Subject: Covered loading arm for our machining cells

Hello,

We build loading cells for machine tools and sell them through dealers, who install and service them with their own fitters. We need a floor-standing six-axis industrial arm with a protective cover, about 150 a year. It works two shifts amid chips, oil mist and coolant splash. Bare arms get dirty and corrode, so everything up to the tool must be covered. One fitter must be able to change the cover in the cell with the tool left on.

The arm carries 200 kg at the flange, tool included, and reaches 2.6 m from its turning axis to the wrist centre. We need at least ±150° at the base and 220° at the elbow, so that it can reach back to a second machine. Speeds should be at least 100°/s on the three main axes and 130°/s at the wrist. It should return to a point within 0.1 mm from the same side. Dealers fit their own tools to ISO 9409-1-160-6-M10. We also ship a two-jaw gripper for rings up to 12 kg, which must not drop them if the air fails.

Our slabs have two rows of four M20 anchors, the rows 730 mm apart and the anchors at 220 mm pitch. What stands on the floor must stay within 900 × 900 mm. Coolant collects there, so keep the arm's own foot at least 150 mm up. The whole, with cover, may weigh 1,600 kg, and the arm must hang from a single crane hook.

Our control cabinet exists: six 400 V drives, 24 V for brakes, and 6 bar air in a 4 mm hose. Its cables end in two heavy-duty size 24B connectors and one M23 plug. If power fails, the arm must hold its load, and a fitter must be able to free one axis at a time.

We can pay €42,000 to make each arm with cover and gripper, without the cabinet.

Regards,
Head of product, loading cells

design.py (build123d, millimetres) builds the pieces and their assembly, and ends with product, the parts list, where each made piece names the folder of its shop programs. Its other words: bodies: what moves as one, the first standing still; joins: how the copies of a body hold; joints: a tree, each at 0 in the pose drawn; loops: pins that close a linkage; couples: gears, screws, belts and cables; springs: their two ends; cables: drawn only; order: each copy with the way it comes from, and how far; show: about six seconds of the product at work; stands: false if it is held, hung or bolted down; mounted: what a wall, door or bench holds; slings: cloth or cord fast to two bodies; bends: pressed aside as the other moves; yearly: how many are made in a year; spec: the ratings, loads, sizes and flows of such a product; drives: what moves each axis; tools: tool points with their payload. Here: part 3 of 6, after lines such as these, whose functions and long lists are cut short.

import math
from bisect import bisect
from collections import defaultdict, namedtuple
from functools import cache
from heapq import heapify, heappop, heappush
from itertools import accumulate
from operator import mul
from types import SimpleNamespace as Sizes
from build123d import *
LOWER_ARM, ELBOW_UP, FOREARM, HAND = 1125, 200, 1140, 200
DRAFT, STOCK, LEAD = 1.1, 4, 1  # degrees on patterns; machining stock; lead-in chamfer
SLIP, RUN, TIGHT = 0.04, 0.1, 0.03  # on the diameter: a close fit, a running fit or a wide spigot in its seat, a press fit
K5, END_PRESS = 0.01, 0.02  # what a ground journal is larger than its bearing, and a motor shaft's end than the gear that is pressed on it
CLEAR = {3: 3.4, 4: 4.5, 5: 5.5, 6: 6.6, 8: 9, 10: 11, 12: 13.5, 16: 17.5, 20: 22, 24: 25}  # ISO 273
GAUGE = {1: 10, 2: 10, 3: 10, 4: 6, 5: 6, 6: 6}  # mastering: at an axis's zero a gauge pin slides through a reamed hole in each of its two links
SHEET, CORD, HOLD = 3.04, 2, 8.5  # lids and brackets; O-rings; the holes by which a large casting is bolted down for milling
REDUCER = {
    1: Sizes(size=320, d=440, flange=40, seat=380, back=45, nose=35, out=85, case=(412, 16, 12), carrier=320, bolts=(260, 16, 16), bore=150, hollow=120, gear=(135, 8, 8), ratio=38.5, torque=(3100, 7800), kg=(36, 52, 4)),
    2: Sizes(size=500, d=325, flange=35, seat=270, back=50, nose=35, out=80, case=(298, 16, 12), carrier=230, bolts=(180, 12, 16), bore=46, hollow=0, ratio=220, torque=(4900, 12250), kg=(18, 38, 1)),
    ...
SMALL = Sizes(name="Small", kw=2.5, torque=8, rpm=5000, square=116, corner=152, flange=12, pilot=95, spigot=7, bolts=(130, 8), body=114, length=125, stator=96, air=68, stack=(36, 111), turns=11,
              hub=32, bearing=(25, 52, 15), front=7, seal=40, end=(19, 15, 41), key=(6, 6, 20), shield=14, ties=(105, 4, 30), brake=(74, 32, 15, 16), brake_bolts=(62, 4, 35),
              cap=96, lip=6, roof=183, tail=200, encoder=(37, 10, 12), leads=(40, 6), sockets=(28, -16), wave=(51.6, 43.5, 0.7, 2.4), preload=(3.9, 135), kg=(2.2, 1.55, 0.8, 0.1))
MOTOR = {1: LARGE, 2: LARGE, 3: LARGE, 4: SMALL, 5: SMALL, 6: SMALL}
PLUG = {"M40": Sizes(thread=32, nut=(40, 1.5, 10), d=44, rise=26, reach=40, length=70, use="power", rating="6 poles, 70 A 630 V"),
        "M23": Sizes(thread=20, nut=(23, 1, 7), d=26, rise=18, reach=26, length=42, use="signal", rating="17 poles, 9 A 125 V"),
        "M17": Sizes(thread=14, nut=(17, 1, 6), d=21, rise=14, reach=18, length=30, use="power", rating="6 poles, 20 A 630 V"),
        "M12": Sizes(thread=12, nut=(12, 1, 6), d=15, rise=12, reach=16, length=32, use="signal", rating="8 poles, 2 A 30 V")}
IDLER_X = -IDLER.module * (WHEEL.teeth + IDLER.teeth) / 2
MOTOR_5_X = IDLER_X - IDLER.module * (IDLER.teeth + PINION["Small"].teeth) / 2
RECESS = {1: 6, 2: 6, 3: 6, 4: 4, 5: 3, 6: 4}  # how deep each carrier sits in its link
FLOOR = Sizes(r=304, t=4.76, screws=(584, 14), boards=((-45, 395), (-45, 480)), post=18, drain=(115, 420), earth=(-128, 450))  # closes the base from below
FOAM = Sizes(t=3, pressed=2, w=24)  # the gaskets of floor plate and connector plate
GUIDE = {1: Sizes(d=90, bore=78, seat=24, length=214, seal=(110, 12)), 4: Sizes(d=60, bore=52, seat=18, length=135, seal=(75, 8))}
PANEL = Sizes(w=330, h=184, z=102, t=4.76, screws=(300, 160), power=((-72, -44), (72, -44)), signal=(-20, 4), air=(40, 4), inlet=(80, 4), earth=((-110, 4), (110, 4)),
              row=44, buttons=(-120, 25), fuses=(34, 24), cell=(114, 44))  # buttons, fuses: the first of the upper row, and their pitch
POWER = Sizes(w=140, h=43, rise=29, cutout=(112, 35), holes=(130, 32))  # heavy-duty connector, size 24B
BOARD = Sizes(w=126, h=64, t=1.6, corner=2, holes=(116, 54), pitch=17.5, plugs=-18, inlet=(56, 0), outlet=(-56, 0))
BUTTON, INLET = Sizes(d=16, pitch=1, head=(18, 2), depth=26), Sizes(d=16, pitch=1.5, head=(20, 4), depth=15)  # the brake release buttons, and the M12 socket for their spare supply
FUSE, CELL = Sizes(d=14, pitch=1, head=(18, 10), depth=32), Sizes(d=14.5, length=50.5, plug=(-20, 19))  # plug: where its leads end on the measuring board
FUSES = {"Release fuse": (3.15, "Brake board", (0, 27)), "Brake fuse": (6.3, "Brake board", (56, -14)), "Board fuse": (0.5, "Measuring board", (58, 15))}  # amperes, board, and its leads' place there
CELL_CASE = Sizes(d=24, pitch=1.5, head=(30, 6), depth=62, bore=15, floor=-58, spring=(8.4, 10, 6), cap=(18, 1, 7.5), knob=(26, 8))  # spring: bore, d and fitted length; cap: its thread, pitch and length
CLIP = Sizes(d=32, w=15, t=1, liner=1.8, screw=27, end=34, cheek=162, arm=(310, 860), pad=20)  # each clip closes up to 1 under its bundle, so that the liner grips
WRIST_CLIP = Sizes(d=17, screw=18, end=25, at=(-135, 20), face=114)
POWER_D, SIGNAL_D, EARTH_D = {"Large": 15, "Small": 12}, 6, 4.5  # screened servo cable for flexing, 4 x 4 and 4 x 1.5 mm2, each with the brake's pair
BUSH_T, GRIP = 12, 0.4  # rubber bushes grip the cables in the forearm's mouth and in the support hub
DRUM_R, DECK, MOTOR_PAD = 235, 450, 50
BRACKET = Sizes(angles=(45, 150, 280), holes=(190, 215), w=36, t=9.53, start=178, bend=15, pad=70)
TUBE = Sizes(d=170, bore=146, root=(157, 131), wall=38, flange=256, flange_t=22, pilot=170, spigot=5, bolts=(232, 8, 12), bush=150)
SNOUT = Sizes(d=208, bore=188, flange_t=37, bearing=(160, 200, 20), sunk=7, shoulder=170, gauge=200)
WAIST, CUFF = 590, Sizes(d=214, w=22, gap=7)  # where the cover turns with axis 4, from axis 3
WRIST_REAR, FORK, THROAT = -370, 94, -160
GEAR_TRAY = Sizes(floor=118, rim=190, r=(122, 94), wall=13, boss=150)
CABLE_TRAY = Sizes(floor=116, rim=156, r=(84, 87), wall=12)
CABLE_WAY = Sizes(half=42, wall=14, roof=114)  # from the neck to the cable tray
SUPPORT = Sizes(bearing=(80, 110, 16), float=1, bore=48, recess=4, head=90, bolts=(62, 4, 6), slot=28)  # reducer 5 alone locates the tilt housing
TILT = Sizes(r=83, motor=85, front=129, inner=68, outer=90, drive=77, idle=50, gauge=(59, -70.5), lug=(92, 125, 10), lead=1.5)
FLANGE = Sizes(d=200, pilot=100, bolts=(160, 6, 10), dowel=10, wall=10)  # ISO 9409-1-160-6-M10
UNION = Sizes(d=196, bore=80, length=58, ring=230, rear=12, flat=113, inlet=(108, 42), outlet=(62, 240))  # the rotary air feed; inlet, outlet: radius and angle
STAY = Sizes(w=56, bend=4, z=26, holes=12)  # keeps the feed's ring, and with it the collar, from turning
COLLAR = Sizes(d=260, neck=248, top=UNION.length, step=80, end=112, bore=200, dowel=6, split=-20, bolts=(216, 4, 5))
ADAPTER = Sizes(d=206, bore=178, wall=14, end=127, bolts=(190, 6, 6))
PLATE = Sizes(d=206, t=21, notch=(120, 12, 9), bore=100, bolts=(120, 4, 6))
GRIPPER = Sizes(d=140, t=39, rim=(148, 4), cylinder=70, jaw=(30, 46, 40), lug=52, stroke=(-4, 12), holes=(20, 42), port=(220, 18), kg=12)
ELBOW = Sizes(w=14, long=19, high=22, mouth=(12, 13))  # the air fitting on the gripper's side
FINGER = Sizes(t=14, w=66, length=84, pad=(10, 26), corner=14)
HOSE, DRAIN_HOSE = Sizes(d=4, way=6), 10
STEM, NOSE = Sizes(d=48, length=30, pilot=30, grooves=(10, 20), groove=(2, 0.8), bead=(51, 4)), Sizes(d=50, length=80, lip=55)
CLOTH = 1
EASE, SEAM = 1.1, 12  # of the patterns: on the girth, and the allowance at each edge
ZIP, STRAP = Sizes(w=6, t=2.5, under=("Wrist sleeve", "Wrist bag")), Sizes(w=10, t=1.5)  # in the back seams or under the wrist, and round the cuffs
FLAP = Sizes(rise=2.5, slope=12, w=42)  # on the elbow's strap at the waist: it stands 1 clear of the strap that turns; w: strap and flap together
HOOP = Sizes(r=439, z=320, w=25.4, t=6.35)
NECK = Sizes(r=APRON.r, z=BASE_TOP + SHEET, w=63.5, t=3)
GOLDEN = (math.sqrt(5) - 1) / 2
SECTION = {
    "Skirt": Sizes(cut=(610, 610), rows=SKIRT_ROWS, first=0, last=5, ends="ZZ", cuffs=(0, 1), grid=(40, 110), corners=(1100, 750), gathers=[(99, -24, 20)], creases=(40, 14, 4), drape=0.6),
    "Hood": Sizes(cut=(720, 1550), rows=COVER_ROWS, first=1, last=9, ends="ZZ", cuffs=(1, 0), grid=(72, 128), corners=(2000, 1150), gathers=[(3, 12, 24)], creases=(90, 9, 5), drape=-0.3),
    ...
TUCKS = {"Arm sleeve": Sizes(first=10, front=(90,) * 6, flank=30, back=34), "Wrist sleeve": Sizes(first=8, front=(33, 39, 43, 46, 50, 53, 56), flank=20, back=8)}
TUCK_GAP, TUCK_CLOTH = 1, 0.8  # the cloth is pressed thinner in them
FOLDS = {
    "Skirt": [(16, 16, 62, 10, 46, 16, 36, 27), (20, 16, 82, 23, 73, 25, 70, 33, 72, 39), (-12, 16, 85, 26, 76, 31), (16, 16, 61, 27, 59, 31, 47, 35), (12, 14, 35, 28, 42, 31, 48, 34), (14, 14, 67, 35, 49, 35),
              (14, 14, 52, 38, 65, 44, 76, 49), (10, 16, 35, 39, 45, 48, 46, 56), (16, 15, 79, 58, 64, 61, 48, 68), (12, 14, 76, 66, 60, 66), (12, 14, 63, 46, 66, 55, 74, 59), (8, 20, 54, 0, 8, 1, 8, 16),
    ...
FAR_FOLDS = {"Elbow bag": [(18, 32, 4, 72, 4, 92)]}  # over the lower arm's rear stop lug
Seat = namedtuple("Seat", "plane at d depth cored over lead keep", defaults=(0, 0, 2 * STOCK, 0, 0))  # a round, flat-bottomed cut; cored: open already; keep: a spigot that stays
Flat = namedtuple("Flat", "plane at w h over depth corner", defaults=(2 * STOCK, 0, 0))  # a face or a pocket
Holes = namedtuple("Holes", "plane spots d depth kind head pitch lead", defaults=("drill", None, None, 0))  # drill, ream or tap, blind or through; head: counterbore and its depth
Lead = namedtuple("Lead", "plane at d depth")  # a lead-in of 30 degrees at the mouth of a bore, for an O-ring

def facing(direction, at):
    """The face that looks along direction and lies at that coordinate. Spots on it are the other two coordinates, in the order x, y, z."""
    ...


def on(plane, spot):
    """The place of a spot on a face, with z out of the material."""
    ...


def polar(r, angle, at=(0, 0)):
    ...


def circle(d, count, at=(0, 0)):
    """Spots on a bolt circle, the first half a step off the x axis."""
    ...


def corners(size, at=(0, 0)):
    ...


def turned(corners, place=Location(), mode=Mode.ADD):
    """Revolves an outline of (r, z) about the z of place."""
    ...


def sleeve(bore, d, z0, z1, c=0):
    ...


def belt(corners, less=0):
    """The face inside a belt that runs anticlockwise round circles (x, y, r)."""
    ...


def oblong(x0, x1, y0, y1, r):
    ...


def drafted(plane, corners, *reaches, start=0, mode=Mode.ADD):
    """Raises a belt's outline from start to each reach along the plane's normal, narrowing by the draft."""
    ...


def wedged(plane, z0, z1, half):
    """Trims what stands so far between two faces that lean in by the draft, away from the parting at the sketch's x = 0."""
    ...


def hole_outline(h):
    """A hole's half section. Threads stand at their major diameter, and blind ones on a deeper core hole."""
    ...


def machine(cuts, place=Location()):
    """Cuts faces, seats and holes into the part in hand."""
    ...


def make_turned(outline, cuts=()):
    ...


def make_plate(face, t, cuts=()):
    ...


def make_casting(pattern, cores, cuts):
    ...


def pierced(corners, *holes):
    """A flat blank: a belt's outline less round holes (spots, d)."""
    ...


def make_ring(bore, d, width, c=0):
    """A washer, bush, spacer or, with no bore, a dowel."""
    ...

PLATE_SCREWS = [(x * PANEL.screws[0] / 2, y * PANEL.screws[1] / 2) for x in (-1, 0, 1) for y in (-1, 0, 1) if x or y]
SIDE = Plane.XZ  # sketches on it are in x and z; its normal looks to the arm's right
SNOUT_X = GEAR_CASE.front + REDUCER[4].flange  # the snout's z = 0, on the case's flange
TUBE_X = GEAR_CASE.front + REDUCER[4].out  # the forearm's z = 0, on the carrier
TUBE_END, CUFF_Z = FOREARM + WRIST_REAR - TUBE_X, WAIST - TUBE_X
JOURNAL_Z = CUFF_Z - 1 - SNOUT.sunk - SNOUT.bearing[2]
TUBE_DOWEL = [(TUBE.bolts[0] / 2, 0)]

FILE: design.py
def forearm_outline():
    t, back, (root, bore), (journal, _, w), pilot = TUBE, TUBE_END - TUBE.flange_t, TUBE.root, SNOUT.bearing, (REDUCER[4].bore - RUN) / 2
    mouth = TUBE_END + t.spigot
    return [(GUIDE[4].d / 2, -t.spigot, LEAD), (pilot, -t.spigot, LEAD), (pilot, 0), (root / 2, 0, LEAD), (root / 2, JOURNAL_Z - 7), (journal / 2 + K5, JOURNAL_Z - 1), (journal / 2 + K5, JOURNAL_Z + w),
            (SNOUT.shoulder / 2, JOURNAL_Z + w), (SNOUT.shoulder / 2, CUFF_Z), (CUFF.d / 2, CUFF_Z, LEAD), (CUFF.d / 2, CUFF_Z + CUFF.w, LEAD), (t.d / 2, CUFF_Z + CUFF.w + 70),
            (t.d / 2, back), (t.flange / 2, back, LEAD), (t.flange / 2, TUBE_END, LEAD), ((t.pilot - RUN) / 2, TUBE_END), ((t.pilot - RUN) / 2, mouth, LEAD),
            (t.bush / 2, mouth, LEAD), (t.bush / 2, mouth - BUSH_T), (t.bore / 2, mouth - BUSH_T), *forearm_bore()]


def forearm_bore():
    return [(TUBE.bore / 2, CUFF_Z + CUFF.w), (TUBE.root[1] / 2, CUFF_Z - 8), (TUBE.root[1] / 2, TUBE.wall), (GUIDE[4].d / 2, TUBE.wall)]


def forearm_holes():
    g, front = REDUCER[4], facing("+Z", TUBE_END)
    return [Holes(facing("-Z", 0), circle(*g.bolts[:2]), g.bolts[2], 29, "tap"), Holes(front, circle(*TUBE.bolts[:2]), CLEAR[12], TUBE.flange_t), Holes(front, TUBE_DOWEL, 10, 14, "ream"),
            Holes(facing("+X", TUBE.root[0] / 2), [(0, SNOUT_X + SNOUT.gauge - TUBE_X)], GAUGE[4], 8, "ream in jig")]


def turning_stock(drums, half):
    """Drums about z, each between two faces that lean for draft: (its side, from, to)."""
    with BuildPart() as part:
        for side, z0, z1 in drums:
            with BuildPart():
                turned([(0, side[0][1]), *side, (0, side[-1][1])])
                wedged(Plane.XZ, z0, z1, half)
    return part.part


def forearm_pattern():
    """Spigot, tube, collar and flange, with stock to be turned all over outside."""
    t, back, s, (journal, _, w) = TUBE, TUBE_END - TUBE.flange_t, 3, SNOUT.bearing
    spigot = [(REDUCER[4].bore / 2 + s, -20), (REDUCER[4].bore / 2 + s, 20)]
    tube = [(t.root[0] / 2 + s, -20), (t.root[0] / 2 + s, JOURNAL_Z - 8), (journal / 2 + s, JOURNAL_Z - 2), (journal / 2 + s, JOURNAL_Z + w - 5), (SNOUT.shoulder / 2 + s, JOURNAL_Z + w), (t.d / 2 + s, back + 10)]
    collar = [(CUFF.d / 2 + s, CUFF_Z - 20), (CUFF.d / 2 + s, CUFF_Z + CUFF.w), (t.d / 2, CUFF_Z + CUFF.w + 80)]
    flange = [(t.flange / 2 + s, back - 20), (t.flange / 2 + s, TUBE_END + 20)]
    return turning_stock(((spigot, -t.spigot - 2, 10), (tube, -2, TUBE_END), (collar, CUFF_Z - 2, TUBE_END), (flange, back - 2, TUBE_END + t.spigot + 2)), t.flange / 2 + s + 1)


def forearm_core():
    hole = GUIDE[4].d / 2 - 3
    return make_turned([(0, TUBE_END + 90), (TUBE.bore / 2, TUBE_END + 90), *forearm_bore()[:-1], (hole, TUBE.wall), (hole, -70), (0, -70)])


def make_forearm():
    return make_turned(forearm_outline(), forearm_holes())


LINE_D = {"power": POWER_D["Small"], "signal": SIGNAL_D, "air": HOSE.d}
FOREARM_WAYS = {("power", 5): (-24, -14), ("signal", 5): (24, -14), ("power", 6): (10, -18), ("signal", 6): (-10, -18), ("air", 6): (0, -27)}
HUB_WAYS = {("power", 6): (-11, -6), ("signal", 6): (5, 4), ("air", 6): (-6, 10)}


def bush_blank(d, ways):
    """Each hole is slit to the rim, so that the cables go in with their plugs on."""
    with BuildSketch() as blank:
        Circle((d + GRIP) / 2)
        for (kind, _), spot in ways.items():
            with Locations(Pos(*spot) * Rot(0, 0, math.degrees(math.atan2(*spot[::-1])))):
                Circle((LINE_D[kind] - GRIP / 4) / 2, mode=Mode.SUBTRACT)
                Rectangle(d, 1, align=(Align.MIN, Align.CENTER), mode=Mode.SUBTRACT)
    return blank.sketch


def make_cable_bush(d, ways):
    return make_plate(bush_blank(d, ways), BUSH_T)


# ================================================================ Wrist

MOTOR_5, IDLER_AT = (MOTOR_5_X, 0), (IDLER_X, 0)


def tray(t, less=0):
    return [(0, 0, t.r[0] - less), (*MOTOR_5, t.r[1] - less)]


def rim_spots(t, count):
    """Lid screws, evenly along the middle of a tray's rim."""
    rim = belt(tray(t, t.wall / 2)).outer_wire()
    start = rim.param_at_point((t.r[0] - t.wall / 2, 0, 0))
    return [tuple(round(v, 1) for v in rim.position_at((start + (k + 0.5) / count) % 1))[:2] for k in range(count)]


GEAR_LID_SPOTS, CABLE_LID_SPOTS = rim_spots(GEAR_TRAY, 12), rim_spots(CABLE_TRAY, 8)
LID_PLUGS = [(IDLER_X / 2, side * 78) for side in (-1, 1)]  # grease goes in at the lower one, and air comes out at the upper
AXIS_5_GAUGE, GAUGE_MOUTH = [(CABLE_TRAY.r[0] - CABLE_TRAY.wall / 2, 0)], 12


@cache
def wrist_pattern():
    lean, hump = math.tan(math.radians(DRAFT)), CABLE_WAY.half + CABLE_WAY.wall
    with BuildPart() as part:
        turned([(0, WRIST_REAR - 20), (TUBE.flange / 2, WRIST_REAR - 20), (TUBE.flange / 2, WRIST_REAR + 28), (96, WRIST_REAR + 40), (82, WRIST_REAR + 110), (0, WRIST_REAR + 110)], Rot(0, 90, 0))  # neck
        wedged(Plane((0, 0, 0), x_dir=(0, 1, 0), z_dir=(0, 0, -1)), WRIST_REAR - 3, 0, TUBE.flange / 2 + 1)
        drafted(SIDE, oblong(WRIST_REAR + 10, MOTOR_5_X, -hump, hump, 8), -CABLE_WAY.roof)  # wall round the cable way
        drafted(SIDE, tray(GEAR_TRAY, -GEAR_TRAY.rim * lean), GEAR_TRAY.rim + STOCK)
        drafted(SIDE, tray(CABLE_TRAY, -CABLE_TRAY.rim * lean), -CABLE_TRAY.rim - STOCK)
        drafted(SIDE, tray(GEAR_TRAY, GEAR_TRAY.wall - 0.5), GEAR_TRAY.floor + 3, start=GEAR_TRAY.rim + STOCK + 1, mode=Mode.SUBTRACT)
        drafted(SIDE, [(*IDLER_AT, 21)], GEAR_TRAY.boss + 3, start=GEAR_TRAY.floor)
        drafted(SIDE, tray(CABLE_TRAY, CABLE_TRAY.wall), -CABLE_TRAY.floor, start=-CABLE_TRAY.rim - STOCK - 1, mode=Mode.SUBTRACT)
    return part.part


@cache
def wrist_cores():
    with BuildPart() as gap:  # between the tines of the fork
        extrude(Plane.XY * belt(oblong(THROAT, 200, -FORK, FORK, 14)), 170, both=True)
        for side in (-1, 1):  # the throat is bevelled, so that the flange clears it at both ends of axis 5
            extrude(SIDE * belt([(THROAT + 7, side * 59, 10), (THROAT + 7, side * 160, 10), (THROAT - 94, side * 160, 10)][::side]), FORK, both=True)
    with BuildPart() as room:  # round motor 5, open to the forearm and to the cable tray
        extrude(SIDE.offset(FORK) * belt(oblong(MOTOR_5_X - 68, THROAT - 14, -68, 68, 52)), FORK + CABLE_TRAY.floor + 10, dir=(0, 1, 0))
        turned(sleeve(0, TUBE.bore, WRIST_REAR - 60, MOTOR_5_X - 40, 8), Rot(0, 90, 0))
        extrude(Plane.XY * belt([(WRIST_REAR + 30, 25, 22), (MOTOR_5_X - 40, 104, 22)]), CABLE_WAY.half, both=True)  # cable way
    return [gap.part, room.part]


def wrist_cuts():
    g, (_, outer, w) = REDUCER[5], SUPPORT.bearing
    rear, rim, floor, boss = facing("-X", WRIST_REAR), facing("-Y", -GEAR_TRAY.rim), facing("-Y", -GEAR_TRAY.floor), facing("-Y", -GEAR_TRAY.boss)
    left, shelf, clip, (x, z) = facing("+Y", CABLE_TRAY.rim), facing("+Y", CABLE_TRAY.floor), facing("+Y", WRIST_CLIP.face), WRIST_CLIP.at
    middle = ((MOTOR_5_X - GEAR_TRAY.r[1] + GEAR_TRAY.r[0]) / 2, 0)
    return [Seat(rear, (0, 0), TUBE.flange + 4, cored=TUBE.bore - 4), Seat(rear, (0, 0), TUBE.pilot, TUBE.spigot + 1, TUBE.bore - 4, lead=LEAD),
            Holes(rear, circle(*TUBE.bolts[:2]), 12, 22, "tap"), Holes(rear, [(0, TUBE.bolts[0] / 2)], 10, 14, "ream in jig"),
            Flat(rim, middle, sum(GEAR_TRAY.r) - MOTOR_5_X + 6, 2 * GEAR_TRAY.r[0] + 6), Holes(rim, GEAR_LID_SPOTS, 5, 15, "tap"),
            Seat(floor, (0, 0), g.d + 4, over=STOCK), Seat(floor, (0, 0), g.seat, GEAR_TRAY.floor - FORK + 1, lead=LEAD), Holes(floor, circle(*g.case[:2]), 10, 15.5, "tap"),
            Seat(floor, MOTOR_5, SMALL.corner + 4, over=STOCK), Seat(floor, MOTOR_5, SMALL.body, GEAR_TRAY.floor - FORK + 1, lead=LEAD), Holes(floor, circle(SMALL.bolts[0], 4, MOTOR_5), 8, 15, "tap"),
            Seat(boss, IDLER_AT, 43), Holes(boss, [IDLER_AT], 20, 11, "ream in jig"), Holes(facing("-Y", 11 - GEAR_TRAY.boss), [IDLER_AT], 6, 20, "tap"),
            Flat(left, middle, sum(GEAR_TRAY.r) - MOTOR_5_X + 6, 2 * CABLE_TRAY.r[1] + 6), Holes(left, CABLE_LID_SPOTS, 5, 15, "tap"),
            Holes(left, AXIS_5_GAUGE, GAUGE[5] + 1, GAUGE_MOUTH, "ream in jig"), Holes(facing("+Y", CABLE_TRAY.rim - GAUGE_MOUTH), AXIS_5_GAUGE, GAUGE[5], CABLE_TRAY.rim - GAUGE_MOUTH - FORK, "ream through"),
            Seat(clip, (x, z + 6), 46), Holes(clip, [(x, z + WRIST_CLIP.screw)], 6, 12, "tap"),
            Seat(shelf, (0, 0), outer, w + SUPPORT.float, lead=LEAD), Seat(facing("+Y", CABLE_TRAY.floor - w), (0, 0), outer - 6, CABLE_TRAY.floor - w - FORK + 1)]


def make_wrist_housing():
    return make_casting(wrist_pattern(), wrist_cores(), wrist_cuts())


def gear_lid_blank():
    return pierced(tray(GEAR_TRAY), (GEAR_LID_SPOTS, CLEAR[5]))


GEAR_LID_T, GASKET_T = 6.35, 1
GEAR_LID_HOLES = [Holes(facing("+Z", GEAR_LID_T), LID_PLUGS, 12, GEAR_LID_T, "tap through", pitch=1.5)]


def make_gear_lid():
    return make_plate(gear_lid_blank(), GEAR_LID_T, GEAR_LID_HOLES)


def gasket_blank():
    with BuildSketch() as blank:
        add(gear_lid_blank())
        add(belt(tray(GEAR_TRAY, GEAR_TRAY.wall)), mode=Mode.SUBTRACT)
    return blank.sketch


def make_gasket():
    return make_plate(gasket_blank(), GASKET_T)


def cable_lid_blank():
    return pierced(tray(CABLE_TRAY), (CABLE_LID_SPOTS, CLEAR[5]))


def make_cable_lid():
    return make_plate(cable_lid_blank(), SHEET)


@cache
def tilt_pattern():
    t = TILT
    with BuildPart() as part:
        turned(sleeve(0, 2 * t.r, t.motor - 20, t.front + 20), Rot(0, 90, 0))  # drum round reducer 6
        wedged(Plane((0, 0, 0), x_dir=(0, 0, 1), z_dir=(0, 1, 0)), t.motor - 3, t.front + 3, t.r + 1)
        for side, r in ((-1, t.drive), (1, t.idle)):
            add(tilt_plate(side, r))
        (x0, x1, boss), (y, z) = t.lug, t.gauge
        drafted(Plane.XY, oblong(x0, x1, y - boss, y + boss, 4), z - boss, start=z / 2)  # lug of the gauge hole
    return part.part


def tilt_plate(side, r):
    t = TILT
    with BuildPart() as plate:
        extrude(SIDE * belt([(0, 0, r), (t.front - 28, -30, 20), (t.front - 27, 0, 20), (t.front - 28, 30, 20)]), 2 * t.outer, both=True)
        wedged(Plane((0, 0, 0), x_dir=(0, 0, 1), z_dir=(-1, 0, 0)), *sorted((side * (t.inner - 2), side * (t.outer + 2))), r + 1)
    return plate.part


@cache
def tilt_core():
    g = REDUCER[6]
    with BuildPart() as part:
        turned([(0, TILT.motor - 40), (40, TILT.motor - 40), (40, TILT.front - g.back - 5), (g.seat / 2 - 3, TILT.front - g.back - 5), (g.seat / 2 - 3, TILT.front + 50), (0, TILT.front + 50)], Rot(0, 90, 0))
    return part.part


TILT_PLUG, TILT_PLUG_FACES = [(TILT.motor + 12, 0)], [facing("+Z", TILT.r - 2), facing("-Z", 2 - TILT.r)]  # fill and drain of axis 6


def tilt_cuts():
    t, g, s = TILT, REDUCER[6], SUPPORT
    front, rear, right, left = facing("+X", t.front), facing("-X", t.motor), facing("-Y", -t.outer), facing("+Y", t.outer)
    return [*(Flat(facing(way, 0), ((t.motor - 110) / 2, 0), t.motor + 110, 2 * t.inner, t.r + 1, 0.5, 8) for way in ("+Z", "-Z")),
            Seat(front, (0, 0), 2 * t.r + 4, cored=g.seat - 8), Seat(front, (0, 0), g.seat, g.back + 2, g.seat - 8, lead=LEAD), Seat(facing("+X", t.front - g.back - 2), (0, 0), SMALL.pilot, t.front - t.motor - g.back - 1, 78, lead=0.5),
            Holes(front, circle(*g.case[:2]), 8, 19, "tap"), Holes(rear, circle(SMALL.bolts[0], 4), 8, 11, "tap"), Lead(rear, (0, 0), SMALL.pilot, t.lead),
            *(Holes(plane, TILT_PLUG, 12, t.r - 2 - SMALL.pilot / 2 + 1, "tap through", (20, 0), 1.5) for plane in TILT_PLUG_FACES),
            Flat(right, (24, 0), 210, 2 * t.drive + 6), Seat(right, (0, 0), REDUCER[5].carrier, RECESS[5], lead=0.5),
            Holes(facing("-Y", RECESS[5] - t.outer), circle(*REDUCER[5].bolts[:2]), 10, 13.3, "tap"),
            Flat(left, (36, 0), 184, 2 * t.idle + 6), Seat(left, (0, 0), s.bearing[0], s.recess, lead=0.5), Seat(facing("+Y", t.outer - s.recess), (0, 0), s.bore, t.outer - t.inner),
            Flat(left, (-36, 0), 56, s.slot, 1, t.outer - t.inner + 1, 8), Holes(facing("+Y", t.outer - s.recess), circle(*s.bolts[:2]), 6, t.outer - t.inner - s.recess, "tap through"),
            Holes(left, AXIS_5_GAUGE, GAUGE[5], 10, "ream"), Holes(facing("+X", t.lug[1]), [t.gauge], GAUGE[6], t.lug[1] - t.lug[0], "ream through")]


def make_tilt_housing():
    return make_casting(tilt_pattern(), [tilt_core()], tilt_cuts())


HUB_LENGTH = CABLE_TRAY.floor - TILT.outer + SUPPORT.recess


def support_hub_outline():
    s, r = SUPPORT, SUPPORT.bearing[0] / 2
    return [(s.bore / 2, 0, 2), (r - SLIP / 2, 0, LEAD), (r - SLIP / 2, HUB_LENGTH - s.bearing[2] - 2), (r + K5, HUB_LENGTH - s.bearing[2] - 1), (r + K5, HUB_LENGTH), (s.head / 2, HUB_LENGTH), (s.head / 2, HUB_LENGTH + 4, 0.5), (s.bore / 2, HUB_LENGTH + 4, 2)]


SUPPORT_HUB_HOLES = [Holes(facing("+Z", HUB_LENGTH + 4), circle(*SUPPORT.bolts[:2]), CLEAR[6], HUB_LENGTH + 4, head=(11, 7))]


def make_support_hub():
    return make_turned(support_hub_outline(), SUPPORT_HUB_HOLES)


FLANGE_T = HAND - TILT.front - REDUCER[6].out
FLANGE_DOWEL = [(FLANGE.bolts[0] / 2, 0)]


def flange_outline():
    """z = 0 is the tool face, which looks up."""
    g, f, back = REDUCER[6], FLANGE, -FLANGE_T - RECESS[6]
    return [(0, -FLANGE_T), (g.carrier / 2, -FLANGE_T), (g.carrier / 2, back, 0.5), (g.carrier / 2 + 8, back, LEAD), (g.carrier / 2 + 16, -20), (f.d / 2, -20, LEAD), (f.d / 2, 0, LEAD),
            (f.pilot / 2, 0, LEAD), (f.pilot / 2, f.wall - FLANGE_T), (0, f.wall - FLANGE_T)]


def flange_holes():
    face = facing("+Z", 0)
    return [Holes(face, circle(*FLANGE.bolts[:2]), 10, 20, "tap through"), Holes(face, FLANGE_DOWEL, FLANGE.dowel, 12, "ream"), Holes(face, [(TILT.gauge[1], -TILT.gauge[0])], GAUGE[6], 20, "ream through"),
            Holes(facing("+Z", FLANGE.wall - FLANGE_T), circle(*REDUCER[6].bolts[:2]), CLEAR[10], FLANGE.wall)]


def make_tool_flange():
    return make_turned(flange_outline(), flange_holes())


# ================================================================ Collar and gripper: z runs on from the flange

def union_race(play=0):
    r, u = UNION.d / 2 + play, UNION
    return [(r, u.rear + 10 - play), (r + 3, u.rear + 10 - play), (r + 3, u.length - 10 + play), (r, u.length - 10 + play)]


UNION_OUTLET, UNION_INLET = polar(*UNION.outlet), polar(*UNION.inlet)
COLLAR_SPOTS = circle(*COLLAR.bolts[:2])
UNION_ROTOR_HOLES = [Holes(facing("+Z", UNION.length), circle(*FLANGE.bolts[:2]), CLEAR[10], UNION.length), Holes(facing("+Z", UNION.length), [UNION_OUTLET], 5, 6, "tap"),
                     *(Holes(face, FLANGE_DOWEL, FLANGE.dowel, 14, "ream") for face in (facing("-Z", 0), facing("+Z", UNION.length)))]
STAY_SPOTS = [(side * STAY.holes, STAY.z) for side in (-1, 1)]
UNION_RING_HOLES = [Holes(facing("-Z", UNION.rear), [polar(COLLAR.bolts[0] / 2, COLLAR.split + 45 + 90 * k) for k in range(4)], CLEAR[5], UNION.length - UNION.rear),
                    Holes(facing("-Z", UNION.rear), [UNION_INLET], 5, 6, "tap"), Holes(facing("+X", UNION.flat), STAY_SPOTS, 6, 8, "tap")]


def make_union_rotor():
    """Both its faces are ISO 9409-1-160-6-M10."""
    u, pilot = UNION, FLANGE.pilot / 2
    return make_turned([(u.bore / 2, -6), (pilot - RUN / 2, -6, LEAD), (pilot - RUN / 2, 0), (u.d / 2, 0, LEAD), *union_race(), (u.d / 2, u.length), (pilot, u.length, LEAD), (pilot, u.length - 8), (u.bore / 2, u.length - 8)], UNION_ROTOR_HOLES)


def make_union_ring():
    u, bore = UNION, UNION.d / 2 + 0.03
    return make_turned([(bore, u.rear), (u.ring / 2, u.rear, LEAD), (u.ring / 2, u.length, LEAD), (bore, u.length), *union_race(0.03)[::-1]],
                       [Flat(facing("+X", u.flat), (0, u.length / 2), STAY.w + 10, u.length + 2), *UNION_RING_HOLES])


STAY_FOOT = TILT.front + REDUCER[6].flange - HAND
STAY_BOLTS = [spot for spot in circle(*REDUCER[6].case[:2]) if spot[0] > 0 and abs(spot[1]) < STAY.w / 2]
STAY_START, STAY_END = REDUCER[6].seat / 2 - 6, STAY.z + 10


def make_stay():
    """Its foot lies under two case screws of reducer 6, and its leg on the flat of the feed's ring."""
    top, out = STAY_FOOT + SHEET, UNION.flat + SHEET
    with BuildPart() as part:
        with BuildSketch(Plane.XZ) as section:
            with BuildLine():
                FilletPolyline((STAY_START, top), (UNION.flat, top), (UNION.flat, STAY_END), radius=STAY.bend)
                FilletPolyline((STAY_START, STAY_FOOT), (out, STAY_FOOT), (out, STAY_END), radius=STAY.bend + SHEET)
                Line((STAY_START, STAY_FOOT), (STAY_START, top))
                Line((UNION.flat, STAY_END), (out, STAY_END))
            make_face()
        extrude(section.sketch, STAY.w / 2, both=True)
        machine([Holes(facing("+Z", top), [(0, 0)], REDUCER[6].seat + 1, SHEET), Holes(facing("+Z", top), STAY_BOLTS, CLEAR[8], SHEET), Holes(facing("+X", out), STAY_SPOTS, CLEAR[6], SHEET)])
    return part.part


ADAPTER_FLOOR = UNION.length + ADAPTER.wall


def adapter_outline():
    a, c, z, pilot, waist = ADAPTER, COLLAR, UNION.length, (FLANGE.pilot - RUN) / 2, UNION.d / 2 - 1
    return [(0, z - 6), (pilot, z - 6, LEAD), (pilot, z), (waist, z, LEAD), (waist, c.end + 1), (a.d / 2, c.end + 1), (a.d / 2, a.end, 0.5), (a.bore / 2, a.end, LEAD), (a.bore / 2, ADAPTER_FLOOR), (0, ADAPTER_FLOOR)]


def adapter_holes():
    back = facing("-Z", UNION.length)
    return [Holes(back, circle(*FLANGE.bolts[:2]), CLEAR[10], ADAPTER.wall), Holes(back, FLANGE_DOWEL, FLANGE.dowel, ADAPTER.wall, "ream through"),
            Holes(facing("+Z", ADAPTER.end), circle(*ADAPTER.bolts[:2]), 6, 11, "tap"), Holes(back, [UNION_OUTLET], 12, ADAPTER.wall)]


def make_adapter():
    return make_turned(adapter_outline(), adapter_holes())


COLLAR_DOWELS = [(x * (COLLAR.d + COLLAR.bore) / 4, (COLLAR.step + COLLAR.end) / 2) for x in (-1, 1)]
COLLAR_HOLES = [Holes(facing("-Y", 0), COLLAR_DOWELS, COLLAR.dowel, 11, "ream"), Holes(facing("-Z", COLLAR.top), COLLAR_SPOTS[:2], COLLAR.bolts[2], 16, "tap")]


def make_collar_half():
    c = COLLAR
    with BuildPart() as part:
        turned([(c.bore / 2, c.top), (c.neck / 2, c.top), (c.neck / 2, c.step), (c.d / 2, c.step), (c.d / 2, c.end), (c.bore / 2, c.end)])
        split(bisect_by=Plane.XZ, keep=Keep.BOTTOM)
        machine(COLLAR_HOLES)
    return part.part


def gripper_plate_outline():
    z, pilot = ADAPTER.end, (ADAPTER.bore - RUN) / 2
    return [(PLATE.bore / 2, z - 3, 0.5), (pilot, z - 3, 0.5), (pilot, z), (PLATE.d / 2, z, 0.5), (PLATE.d / 2, z + PLATE.t, LEAD), (PLATE.bore / 2, z + PLATE.t, 0.5)]


HOSE_WAY = polar(GRIPPER.d / 2 + ELBOW.mouth[0], GRIPPER.port[0])


def gripper_plate_cuts():
    face, back, (d, bite, deep) = facing("+Z", ADAPTER.end + PLATE.t), facing("-Z", ADAPTER.end), PLATE.notch
    return [Holes(face, circle(*ADAPTER.bolts[:2]), CLEAR[6], PLATE.t), Holes(face, circle(*PLATE.bolts[:2]), CLEAR[6], PLATE.t + 3), Holes(face, [HOSE_WAY], HOSE.way, PLATE.t + 3),
            *(Seat(back, polar((PLATE.d + d) / 2 - bite, a), d, deep, d - 3 * bite, 1) for a in range(0, 360, 60))]


def make_gripper_plate():
    return make_turned(gripper_plate_outline(), gripper_plate_cuts())


GRIPPER_Z = ADAPTER.end + PLATE.t
JAW_Z = GRIPPER_Z + GRIPPER.t
GRIPPER_HOLES = [Holes(facing("-Z", GRIPPER_Z), circle(*PLATE.bolts[:2]), 6, 14, "tap"), Holes(facing("+Z", JAW_Z), [(0, 0)], 10, 22, "tap")]
GRIPPER_PORT, PORT_TURN = Holes(facing("+X", GRIPPER.d / 2), [(0, GRIPPER_Z + GRIPPER.port[1])], 5, 5, "tap"), Rot(0, 0, GRIPPER.port[0])
PORT_AT = PORT_TURN * on(GRIPPER_PORT.plane, GRIPPER_PORT.spots[0])
JAW_HOLES = [Holes(facing("+X", GRIPPER.jaw[1]), [(0, JAW_Z + z) for z in GRIPPER.holes], 6, GRIPPER.jaw[1] - GRIPPER.jaw[0], "tap through")]


def make_gripper_body():
    g, (x0, x1, w) = GRIPPER, GRIPPER.jaw
    with BuildPart() as part:
        turned([(0, GRIPPER_Z - g.cylinder), ((PLATE.bore - RUN) / 2, GRIPPER_Z - g.cylinder, 2), ((PLATE.bore - RUN) / 2, GRIPPER_Z), (g.rim[0] / 2, GRIPPER_Z, 0.5),
                (g.rim[0] / 2, GRIPPER_Z + g.rim[1], 0.5), (g.d / 2, GRIPPER_Z + g.rim[1]), (g.d / 2, JAW_Z, 1.5), (0, JAW_Z)])
        turned(hole_outline(GRIPPER_PORT), PORT_AT, Mode.SUBTRACT)
        with Locations(*(Rot(0, 0, a) * Pos(x0 + g.stroke[0], 0, JAW_Z) for a in (0, 180))):  # the T-slots of the jaws
            Box(x1 - x0 + g.stroke[1] - g.stroke[0], w + 0.1, 20.05, align=(Align.MIN, Align.CENTER, Align.MAX), mode=Mode.SUBTRACT)
            with Locations((0, 0, -9.95)):
                Box(x1 - x0 + g.stroke[1] - g.stroke[0], w + 10.1, 10.1, align=(Align.MIN, Align.CENTER, Align.MAX), mode=Mode.SUBTRACT)
        with Locations((0, 0, JAW_Z - 36.05)):  # the room of the racks
            Box(2 * (x1 + g.stroke[1]), 20.6, 10.1, align=(Align.CENTER, Align.CENTER, Align.MIN), mode=Mode.SUBTRACT)
            with Locations(*(Rot(0, 0, a) * Pos(x0 + g.stroke[0], 0) for a in (0, 180))):
                Box(x1 - x0 + g.stroke[1] - g.stroke[0], 20.6, 20, align=(Align.MIN, Align.CENTER, Align.MIN), mode=Mode.SUBTRACT)
        machine(GRIPPER_HOLES)
    return part.part


def make_gripper_jaw():
    x0, x1, w = GRIPPER.jaw
    with BuildPart() as part:
        with BuildSketch(Plane.YZ.offset(x0)):
            with Locations((0, JAW_Z - 20)):
                Rectangle(w, GRIPPER.lug + 20, align=(Align.CENTER, Align.MIN))
                Rectangle(w + 10, 10, align=(Align.CENTER, Align.MIN))
        extrude(amount=x1 - x0)
        with Locations((x1, 0.25, JAW_Z - 36)):  # its rack
            Box(x1 + 20, 10, 10, align=(Align.MAX, Align.MIN, Align.MIN))
            Box(x1 - x0, 10, 17, align=(Align.MAX, Align.MIN, Align.MIN))
        machine(JAW_HOLES)
    return part.part


def finger_blank():
    """x runs down the finger from the gripper's face; z = 0 is its outside."""
    f = FINGER
    return pierced([(4, 2 - f.w / 2, 2), (f.length - f.corner, f.corner - f.w / 2, f.corner), (f.length - f.corner, f.w / 2 - f.corner, f.corner), (4, f.w / 2 - 2, 2)])


def finger_cuts():
    f, inside = FINGER, facing("+Z", FINGER.t)
    return [Flat(inside, ((f.length - f.pad[1] - 20) / 2, 0), f.length - f.pad[1] + 20, f.w + 40, f.pad[0], corner=8), Holes(facing("-Z", 0), [(z, 0) for z in GRIPPER.holes], CLEAR[6], f.t, head=(11, 6.5))]

def make_finger():
    return make_plate(finger_blank(), FINGER.t + FINGER.pad[0], finger_cuts())


def stem_outline():
    s, (w, deep) = STEM, STEM.groove
    grooves = [(s.d / 2 - deep * floor, z + side * w / 2) for z in s.grooves for side, floor in ((-1, 0), (-1, 1), (1, 1), (1, 0))]
    bead = [(s.d / 2, s.length - s.bead[1]), (s.bead[0] / 2, s.length - s.bead[1], 0.5), (s.bead[0] / 2, s.length, 0.5)]
    return [(CLEAR[10] / 2, 0), (s.d / 2, 0, 0.5), *grooves, *bead, ((s.pilot - RUN) / 2, s.length), ((s.pilot - RUN) / 2, s.length + 10, LEAD), (CLEAR[10] / 2, s.length + 10)]


def make_stem():
    return make_turned(stem_outline())


NOSE_SEAT = 43  # under the head of its screw


def nose_outline():
    """Centres a ring-shaped workpiece while the fingers close on it."""
    n = NOSE
    return [(STEM.pilot / 2, 0, 0.5), (n.d / 2, 0, 0.5), (n.d / 2, n.length - 12), (n.lip / 2, n.length - 8), (n.lip / 2, n.length, 2), (9, n.length, LEAD), (9, NOSE_SEAT), (CLEAR[10] / 2, NOSE_SEAT), (CLEAR[10] / 2, 10.5), (STEM.pilot / 2, 10.5)]


def make_nose():
    return make_turned(nose_outline())


# ================================================================ Connector plate, boards and harness clips

BOARD_AT = dict(zip(("Brake board", "Measuring board"), FLOOR.boards))
PORT_FITTING = 17
CHANNELS = [(k - 2.5) * BOARD.pitch for k in range(6)]  # on both boards, one for each axis
BUTTONS, FUSE_SPOTS = ([(first + k * pitch, PANEL.row) for k in range(len(row))] for (first, pitch), row in ((PANEL.buttons, MOTOR), (PANEL.fuses, FUSES)))


def panel_outline():
    return pierced(oblong(-PANEL.w / 2, PANEL.w / 2, -PANEL.h / 2, PANEL.h / 2, 8), (PLATE_SCREWS, CLEAR[6]))


def connector_plate_blank():
    with BuildSketch() as blank:
        add(panel_outline())
        with Locations(*PANEL.power):
            RectangleRounded(*POWER.cutout, 2, mode=Mode.SUBTRACT)
    return blank.sketch


def connector_plate_holes():
    top, t = facing("+Z", PANEL.t), PANEL.t
    fine = [([PANEL.signal], PLUG["M23"].thread, 1.5), ([PANEL.air], 14, 1.5), ([PANEL.inlet], INLET.d, INLET.pitch), (BUTTONS, BUTTON.d, BUTTON.pitch),
            (FUSE_SPOTS, FUSE.d, FUSE.pitch), ([PANEL.cell], CELL_CASE.d, CELL_CASE.pitch)]
    return [Holes(top, [spot for at in PANEL.power for spot in corners(POWER.holes, at)], 4, t, "tap through"), Holes(top, PANEL.earth, 6, t, "tap through"),
            *(Holes(top, spots, d, t, "tap through", pitch=pitch) for spots, d, pitch in fine)]


def make_connector_plate():
    return make_plate(connector_plate_blank(), PANEL.t, connector_plate_holes())


def panel_gasket_blank():
    with BuildSketch() as blank:
        add(panel_outline())
        RectangleRounded(PANEL.w - 2 * FOAM.w, PANEL.h - 2 * FOAM.w + 8, 8, mode=Mode.SUBTRACT)
    return blank.sketch


def make_panel_gasket():
    return make_plate(panel_gasket_blank(), FOAM.t)


def make_panel_part(p):
    """A push button, fuse holder or small socket, sealed under its head and screwed into the plate."""
    d, high = p.head
    return make_turned([(0, -p.depth), (p.d / 2 - 1, -p.depth, 0.5), (p.d / 2 - 1, -12), (p.d / 2, -11), (p.d / 2, 0), (d / 2, 0), (d / 2, high, 0.8), (6, high), (6, high - 1), (0, high - 1)])


def make_cell_case():
    c, (head, high), (cap, _, length) = CELL_CASE, CELL_CASE.head, CELL_CASE.cap
    return make_turned([(0, -c.depth), (c.d / 2 - 2, -c.depth, 0.5), (c.d / 2 - 2, -12), (c.d / 2, -11), (c.d / 2, 0), (head / 2, 0), (head / 2, high, 0.8),
                        (cap / 2, high), (cap / 2, high - length - 2), (c.bore / 2, high - length - 3), (c.bore / 2, c.floor), (0, c.floor)])


def make_cell_cap():
    """z = 0 lies on the case's head; a coin turns it by the slot."""
    (d, _, length), (knob, high) = CELL_CASE.cap, CELL_CASE.knob
    with BuildPart() as part:
        turned([(0, -length), (d / 2, -length, 0.5), (d / 2, 0), (knob / 2, 0), (knob / 2, high, LEAD), (0, high)])
        with Locations((0, 0, high)):
            Box(d, 2.5, 6, mode=Mode.SUBTRACT)
    return part.part


def make_power_socket():
    with BuildPart() as part:
        extrude(pierced(oblong(-POWER.w / 2, POWER.w / 2, -POWER.h / 2, POWER.h / 2, 4), (corners(POWER.holes), CLEAR[4])), 5, dir=(0, 0, 1))
        with BuildSketch(Plane.XY.offset(-14)):
            RectangleRounded(POWER.cutout[0] - 2, POWER.cutout[1] - 1, 3)
        extrude(amount=14 + POWER.rise)
        with BuildSketch(Plane.XY.offset(POWER.rise)):
            RectangleRounded(POWER.cutout[0] - 10, POWER.cutout[1] - 8, 1)
        extrude(amount=-14, mode=Mode.SUBTRACT)
    return part.part


def make_air_fitting():
    """A push-in bulkhead fitting for 4 mm hose."""
    with BuildPart() as part:
        turned([(2, -18), (6, -18), (6, -8), (7, -8, 0.8), (7, 0), (7.5, 0), (7.5, 20, 0.5), (2, 20), (2, 4), (1.5, 4), (1.5, -4), (2, -4)])
        with BuildSketch():
            RegularPolygon(9.5, 6, major_radius=False)
            Circle(7, mode=Mode.SUBTRACT)
        extrude(amount=6)
    return part.part


def make_port_fitting():
    """A push-in fitting M5 for 4 mm hose."""
    return make_turned([(1.2, -4), (2.5, -4, 0.4), (2.5, 0), (5, 0), (5, PORT_FITTING, 0.5), (2, PORT_FITTING), (2, 3), (1.2, 3)])


def make_elbow_fitting():
    """A swivel elbow M5 for 4 mm hose; its mouth looks along -y."""
    e, (out, up) = ELBOW, ELBOW.mouth
    with BuildPart() as part:
        with Locations((0, e.high / 2 - up, 0)):
            Box(e.w, e.high, e.long, align=(Align.CENTER, Align.CENTER, Align.MIN))
        chamfer(part.edges(), 1)
        turned([(1.2, -4), (2.5, -4, 0.4), (2.5, 0), (1.2, 0)])
        machine([Holes(facing("-Z", 0), [(0, 0)], 2.4, out), Holes(facing("-Y", -up), [(0, out)], HOSE.d, up)])
    return part.part


def make_board():
    return make_plate(pierced(oblong(-BOARD.w / 2, BOARD.w / 2, -BOARD.h / 2, BOARD.h / 2, BOARD.corner), (corners(BOARD.holes), 3.2)), BOARD.t)


def clip_rise(c):
    return c.d / 2 + CLIP.liner + CLIP.t


CLIP_RISE = clip_rise(CLIP)


def make_clip(c):
    """A rubber-lined P-clip, drawn closed: the bundle runs along y."""
    with BuildPart() as part:
        with BuildSketch(Plane.XZ):
            with Locations((0, clip_rise(c))):
                Circle(clip_rise(c) - 0.1)
            Rectangle(c.end, 2 * CLIP.t, align=Align.MIN)
            with Locations((0, clip_rise(c))):
                Circle(c.d / 2, mode=Mode.SUBTRACT)
        extrude(amount=CLIP.w / 2, both=True)
        machine([Holes(facing("+Z", 2 * CLIP.t), [(c.screw, 0)], 6.4, 2 * CLIP.t)])
    return part.part


# ================================================================ What carries the cover

def make_hoop(hoop):
    return make_ring(2 * (hoop.r - hoop.t), 2 * hoop.r, hoop.w)


BRACKET_OUT = math.floor(10 * math.sqrt((HOOP.r - HOOP.t) ** 2 - (BRACKET.w / 2) ** 2)) / 10
BRACKET_DROP = DECK - HOOP.z - 3


def make_bracket():
    """x runs out from axis 1; z = 0 lies on the deck."""
    with BuildPart() as part:
        with BuildSketch(Plane.XZ) as section:
            with BuildLine():
                FilletPolyline((BRACKET.start, 0), (BRACKET_OUT - BRACKET.t, 0), (BRACKET_OUT - BRACKET.t, -BRACKET_DROP), radius=BRACKET.bend)
                FilletPolyline((BRACKET.start, BRACKET.t), (BRACKET_OUT, BRACKET.t), (BRACKET_OUT, -BRACKET_DROP), radius=BRACKET.bend + BRACKET.t)
                Line((BRACKET.start, 0), (BRACKET.start, BRACKET.t))
                Line((BRACKET_OUT - BRACKET.t, -BRACKET_DROP), (BRACKET_OUT, -BRACKET_DROP))
            make_face()
        extrude(section.sketch, BRACKET.w / 2, both=True)
        machine([Holes(facing("+Z", BRACKET.t), [(r, 0) for r in BRACKET.holes], CLEAR[8], BRACKET.t)])
    return part.part


def make_band_clamp():
    """A worm-drive clamp, DIN 3017."""
    r = COLLAR.neck / 2 + CLOTH
    with BuildPart() as part:
        turned(sleeve(2 * r, 2 * r + 1.6, 0, 12))
        with Locations((r + 0.4, 0, 6)):
            Box(8, 22, 12, align=(Align.MIN, Align.CENTER, Align.CENTER))
    return part.part


STRAP_R = {"Neck strap": NECK.r, "Hem strap": HOOP.r, "Cuff strap": CUFF.d / 2}


def make_strap(name):
    return make_ring(2 * (STRAP_R[name] + CLOTH), 2 * (STRAP_R[name] + CLOTH + STRAP.t), STRAP.w)


def make_waist_flap():
    """The elbow's cuff strap, with the flap that covers the gap to the turning cuff."""
    r, f = CUFF.d / 2 + CLOTH, FLAP
    inside = [(r, 0), (r, STRAP.w), (r + f.rise, STRAP.w + f.slope), (r + f.rise, f.w)]
    return make_turned([(x + STRAP.t, z) for x, z in inside] + inside[::-1])


# ================================================================ Cover

def row_at(rows, t):
    """The row at t, on curves that pass through the given rows and never overshoot them."""
    k = min(int(t), len(rows) - 2)
    s, row = t - k, []
    for a, b, c, d in zip(*(rows[max(min(k + j, len(rows) - 1), 0)] for j in (-1, 0, 1, 2))):
        p, q = (2 * u * v / (u + v) if u * v > 0 else 0 for u, v in ((b - a, c - b), (c - b, d - c)))
        row.append(b + (c - b) * s * s * (3 - 2 * s) + s * (1 - s) * (p * (1 - s) - q * s))
    return row


def row_point(row, side, angle):
    x0, z0, x1, z1 = row[:4]
    out, n, crown = row[4 + (side > 0)::2]
    r = (abs(math.cos(angle)) ** n + abs(math.sin(angle)) ** n) ** (-1 / n)
    c = -r * math.cos(angle)
    s = (1 + crown + c - abs(c) * crown) / 2
    return x0 + (x1 - x0) * s, side * out * r * round(math.sin(angle), 9), z0 + (z1 - z0) * s


def evenly(steps, count):
    """The places, from 0 to 1, that part a run of steps into equal lengths."""
    run = [0, *accumulate(steps)]
    inner = [(bisect(run, s := run[-1] * k / count) - 1, s) for k in range(1, count)]
    return [0, *((i + (s - run[i]) / steps[i]) / len(steps) for i, s in inner), 1]


@cache
def smooth_panel(name, side):
    """The panel without its folds, as rows of points."""
    s = SECTION[name]
    row = lambda u: row_at(s.rows, s.first + (s.last - s.first) * u)
    curve = lambda r, count, side=side: [row_point(r, side, math.pi * k / count) for k in range(count + 1)]
    chords = lambda points: [math.dist(a, b) for a, b in zip(points, points[1:])]
    ribs = [curve(row(k / 400), 6, -1 if name in TUCKS else side) for k in range(401)]  # the tucks of both panels meet in the seams
    rows = [row(u) for u in evenly([sum(map(math.dist, a, b)) / 7 + 1e-6 for a, b in zip(ribs, ribs[1:])], s.grid[0])]
    rows = [s.rows[s.first - 1]] * s.cuffs[0] + rows + s.rows[s.last + 1:s.last + 1 + s.cuffs[1]]
    return [[row_point(r, side, math.pi * v) for v in evenly(chords(curve(r, 360)), s.grid[1])] for r in rows]


def panel_point(grid, along, across):
    """along and across in per cent"""
    (i, u), (j, v) = (divmod(min(max(p, 0), 99.99) * (n - 1) / 100, 1) for p, n in ((along, len(grid)), (across, len(grid[0]))))
    corners = [(grid[int(i) + a][int(j) + b], (u if a else 1 - u) * (v if b else 1 - v)) for a in (0, 1) for b in (0, 1)]
    return tuple(sum(p[c] * w for p, w in corners) for c in range(3))


def creases(s):
    """The gathers at a section's ends, and the small creases that lie scattered along its drape."""
    for along, reach, count in s.gathers:
        for k in range(count):
            across, more = 100 * (k + 0.5) / count, 0.6 + 0.8 * (k * GOLDEN % 1)
            yield 7 * more, 10, along - reach / 4, across, along + reach * more, across + 3 * more - 3
    count, along, across = s.creases
    for k in range(count):
        u, v, turn = 100 * (k + 0.5) / count, 100 * (k * GOLDEN % 1), 1.6 * (k * math.sqrt(2) % 1 - 0.5)
        du, dv = along * math.cos(s.drape + turn), across * math.sin(s.drape + turn)
        yield (9, -7, 6)[k % 3], (16, 14, 11)[k % 3], u - du, v - dv, u + du, v + dv


def fold_path(grid, spots):
    """The points of a fold: a smooth line through its spots."""
    spots = list(zip(spots[::2], spots[1::2]))
    length = sum(math.dist(panel_point(grid, *a), panel_point(grid, *b)) for a, b in zip(spots, spots[1:]))
    count = max(round(length / 4), 4)
    return [panel_point(grid, *row_at(spots, (len(spots) - 1) * k / count)) for k in range(count + 1)], length


def dot(u, v):
    return sum(map(mul, u, v))


def normal(a, b, c, d):
    """Square to the lines from a to b and from c to d."""
    u, v = [q - p for p, q in zip(a, b)], [q - p for p, q in zip(c, d)]
    n = [u[k - 2] * v[k - 1] - u[k - 1] * v[k - 2] for k in range(3)]
    return [k / (math.hypot(*n) or 1) for k in n]


def in_plane(s, grid, i, j, way, tucks):
    """Seams, ends and the rows of tucks stay in their planes."""
    held = "Y" * (j in (0, len(grid[0]) - 1)) + s.ends[0] * (i == 0 or i in tucks) + s.ends[1] * (i == len(grid) - 1)
    return [0 if c in held else k for c, k in zip("XYZ", way)]


def moved(s, grid, side, by, tucks):
    """Every point moved outward by by(i, j)."""
    last, seam = len(grid) - 1, len(grid[0]) - 1

    def move(i, j):
        n = in_plane(s, grid, i, j, normal(grid[i][max(j - 1, 0)], grid[i][min(j + 1, seam)], grid[max(i - 1, 0)][j], grid[min(i + 1, last)][j]), tucks)
        lift = -side * by(i, j)
        return tuple(p + lift * k for p, k in zip(grid[i][j], n))
    return [[move(i, j) for j in range(seam + 1)] for i in range(last + 1)]


def lining(s, grid, side, faces, walls):
    """The inside: each corner lies one thickness behind the facets that meet there. walls: for the rows of tucks, the way through their cloth."""
    fans, inside = defaultdict(list), [list(row) for row in grid]
    for t in (t for t in faces if len(t) < len(grid[0])):
        a, b, c = (grid[i][j] for i, j in t[:3])
        for corner in t:
            fans[corner].append(normal(a, c, a, b))
    for (i, j), fan in fans.items():
        thick = TUCK_CLOTH if i in walls else CLOTH
        step = [side * thick * k for k in walls.get(i, (0, 0, 0))]
        for _ in range(120 if i in (0, len(grid) - 1) else 30):
            missing = [sum(n[c] * (thick - dot(n, step)) for n in fan) / len(fan) for c in range(3)]
            step = [p + q for p, q in zip(step, in_plane(s, grid, i, j, missing, walls))]
        inside[i][j] = tuple(p + side * k for p, k in zip(grid[i][j], step))
    return inside


def tuck_rows(name):
    """The tucked rows of a section's grid, each with its depth at the front seam."""
    return dict(enumerate(TUCKS[name].front, TUCKS[name].first)) if name in TUCKS else {}


def folded_panel(name, side):
    """The far panels fold as the near ones do"""
    s, grid = SECTION[name], smooth_panel(name, side)
    folds = [(rise, width, *fold_path(grid, spots)) for rise, width, *spots in (*FOLDS[name], *FAR_FOLDS.get(name, []) * (side > 0), *creases(s))]
    ease = lambda t: math.sin(math.pi / 2 * min(max(t, 0), 1)) ** 2

    def lift(i, j):
        p, rises = grid[i][j], [0]
        for rise, width, path, length in folds:
            if math.dist(p, path[len(path) // 2]) < 0.7 * length + 2.5 * width:
                d, k = min((math.dist(p, q), k) for k, q in enumerate(path))
                rises.append(rise * max(math.sin(math.pi * (k + 0.5) / len(path)) ** 0.5 - (math.hypot(d, 4) - 4) / (2 * width), 0))
        edge = min(math.dist(p, grid[end][j]) for end in (0, s.cuffs[0], -1 - s.cuffs[1], -1))
        return (0.4 * sum(rises) + 0.7 * (max(rises) + min(rises))) * ease(edge / 20) * ease(abs(p[1]) / 60)
    return moved(s, grid, side, lift, tuck_rows(name))


def facets(s, grid, count, tucks):
    """Coated cloth lies flat between its creases: the corners that shape it least merge with a neighbour, until count are left."""
    last, seam, at = len(grid) - 1, len(grid[0]) - 1, lambda c: grid[c[0]][c[1]]
    fans, bends, square = defaultdict(set), defaultdict(lambda: [0] * 16), lambda v: [a * b for a in v for b in v]
    facing_of = lambda t: normal(at(t[0]), at(t[1]), at(t[0]), at(t[2]))
    for i, j in ((i, j) for i in range(last) for j in range(seam)):
        for t in (((i, j), (i + 1, j), (i + 1, j + 1)), ((i, j), (i + 1, j + 1), (i, j + 1))):
            plane = square([*(n := facing_of(t)), -dot(n, at(t[0]))])
            for c in t:
                fans[c].add(t)
                bends[c] = [a + b for a, b in zip(bends[c], plane)]
    lie = {c: [sum(k) / len(fan) for k in zip(*map(facing_of, fan))] for c, fan in fans.items()}
    around = lambda a: {c for t in fans.get(a, ()) for c in t} - {a}
    cost = lambda a, b: dot(bends[a], square([*at(b), 1])) + math.dist(at(a), at(b)) ** 2 / 400
    free = lambda a: s.cuffs[0] < a[0] < last - s.cuffs[1] and 0 < a[1] < seam and all(abs(a[0] - i) > 1 for i in tucks)
    sound = lambda a, b, c: (b[0] - a[0]) * (c[1] - a[1]) > (b[1] - a[1]) * (c[0] - a[0]) and min(dot(facing_of((a, b, c)), lie[k]) for k in (a, b, c)) > 0.6
    heapify(queue := [(cost(a, b), a, b) for a in fans for b in around(a) if free(a)])
    while len(fans) > count and queue:
        price, a, b = heappop(queue)
        if b not in around(a) or price != cost(a, b):
            continue
        merged = [tuple(b if c == a else c for c in t) for t in fans[a] if b not in t]
        if all(sound(*t) for t in merged):
            for t in fans.pop(a):
                for c in set(t) - {a}:
                    fans[c].discard(t)
            for t in merged:
                for c in t:
                    fans[c].add(t)
            bends[b] = [p + q for p, q in zip(bends[a], bends[b])]
            for pair in (pair for c in around(b) for pair in ((b, c), (c, b)) if free(pair[0])):
                heappush(queue, (cost(*pair), *pair))
    return sorted(set().union(*fans.values()))


def tucked(name, side, grid, triangles):
    """Each tucked row becomes four: the cloth turns in, crosses the tuck's floor and comes out again. Gives the rows, the facets, and the way through each wall."""
    rows, across = tuck_rows(name), [float(c == SECTION[name].ends[0]) for c in "XYZ"]
    on_way = [k * math.copysign(1, dot(across, grid[-1][0]) - dot(across, grid[0][0])) for k in across]
    faces = [tuple((i + 3 * sum(r < max(c[0] for c in t) for r in rows), j) for i, j in t) for t in triangles]
    laid, walls = [], {}
    for i, (row, smooth) in enumerate(zip(grid, smooth_panel(name, side))):
        if i not in rows:
            laid.append(row)
            continue
        front, flank, back, a, b = rows[i], TUCKS[name].flank, TUCKS[name].back, Vector(row[0]), Vector(row[-1])
        chord, crown = (b - a).normalized(), max(abs(p[1]) for p in smooth)
        floor = [tuple(Vector(p) + chord * (front - (front + back) * (Vector(p) - a).dot(chord) / (b - a).length) - Vector(0, flank * p[1] / crown, 0)) for p in smooth]
        k, columns = len(laid), range(len(row))
        faces += [[*((r + 1, j) for j in columns), *((r, j) for j in columns[::-1])] for r in (k, k + 2)] + [[(k + 1, j), (k + 2, j), (k + 2, j + 1), (k + 1, j + 1)] for j in columns[:-1]]
        lip = lambda other: [[c if w else (c + d) / 2 if other in rows else d for c, d, w in zip(p, q, across)] for p, q in zip(row, grid[other])]  # between two tucks the cloth stands square to them
        for points, sign in ((lip(i - 1), -1), (floor, -1), (floor, 1), (lip(i + 1), 1)):
            walls[len(laid)] = [sign * w for w in on_way]
            laid.append([tuple(c + sign * w * TUCK_GAP / 2 for c, w in zip(p, on_way)) for p in points])
    return laid, faces, walls


@cache
def panel_faces(name, side):
    """The points of a panel's outside and inside, its facets, and its rim."""
    s, grid = SECTION[name], folded_panel(name, side)
    outside, faces, walls = tucked(name, side, grid, facets(s, grid, s.corners[side > 0], tuck_rows(name)))
    last, seam = len(outside) - 1, s.grid[1]
    rim = [*((0, j) for j in range(seam)), *((i, seam) for i in range(last)), *((last, j) for j in range(seam, 0, -1)), *((i, 0) for i in range(last, 0, -1))]
    return outside, lining(s, outside, side, faces, walls), faces, rim


def make_panel(name, side):
    outside, inside, faces, rim = panel_faces(name, side)
    outlines = [[skin[i][j] for i, j in t] for skin in (outside, inside) for t in faces]
    outlines += [[outside[i][j], outside[k][l], inside[k][l], inside[i][j]] for (i, j), (k, l) in zip(rim, rim[1:] + rim[:1])]
    return Solid(Shell([Face(Wire.make_polygon(outline)) for outline in outlines]))


def panel_pattern(name, side):
    """The panel laid flat, along x: as wide as its rows are round, and with the full length of both seams."""
    s, grid = SECTION[name], smooth_panel(name, side)
    rows = [grid[round(k * (len(grid) - 1) / 12)] for k in range(13)]
    half = [round(EASE * sum(map(math.dist, row, row[1:])) / 2) + SEAM for row in rows]
    front, back = ([((k / 12 - 0.5) * (length + 2 * SEAM), edge * y) for k, y in enumerate(half)] for length, edge in zip(s.cut, (-1, 1)))
    with BuildSketch() as blank:
        Polygon(*front, *back[::-1], align=None)
    return blank.sketch


def make_zip(name):
    """Its chain lies on a seam, and ends before a cuff or in the seam to the next section."""
    s, under = SECTION[name], name in ZIP.under
    rows = smooth_panel(name, 1)
    seam = [Vector(x, z) for x, _, z in (row[0 if under else -1] for row in rows[2 * s.cuffs[0]:len(rows) - 2 * s.cuffs[1]])]
    out = [(b - a).normalized().rotate(Axis.Z, 90 if under else -90) * ZIP.t for a, b in zip(seam[:1] + seam, seam[1:] + seam[-1:])]
    for end in (0, -1):
        if not s.cuffs[end]:
            out[end] = Vector(0, out[end].Y) if s.ends[end] == "X" else Vector(out[end].X, 0)
    with BuildPart() as part:
        with BuildSketch(Plane.XZ):
            Polygon(*(tuple(p)[:2] for p in [*(p + step for p, step in zip(seam, out)), *seam[::-1]]), align=None)
        extrude(amount=ZIP.w / 2, both=True)
    return part.part
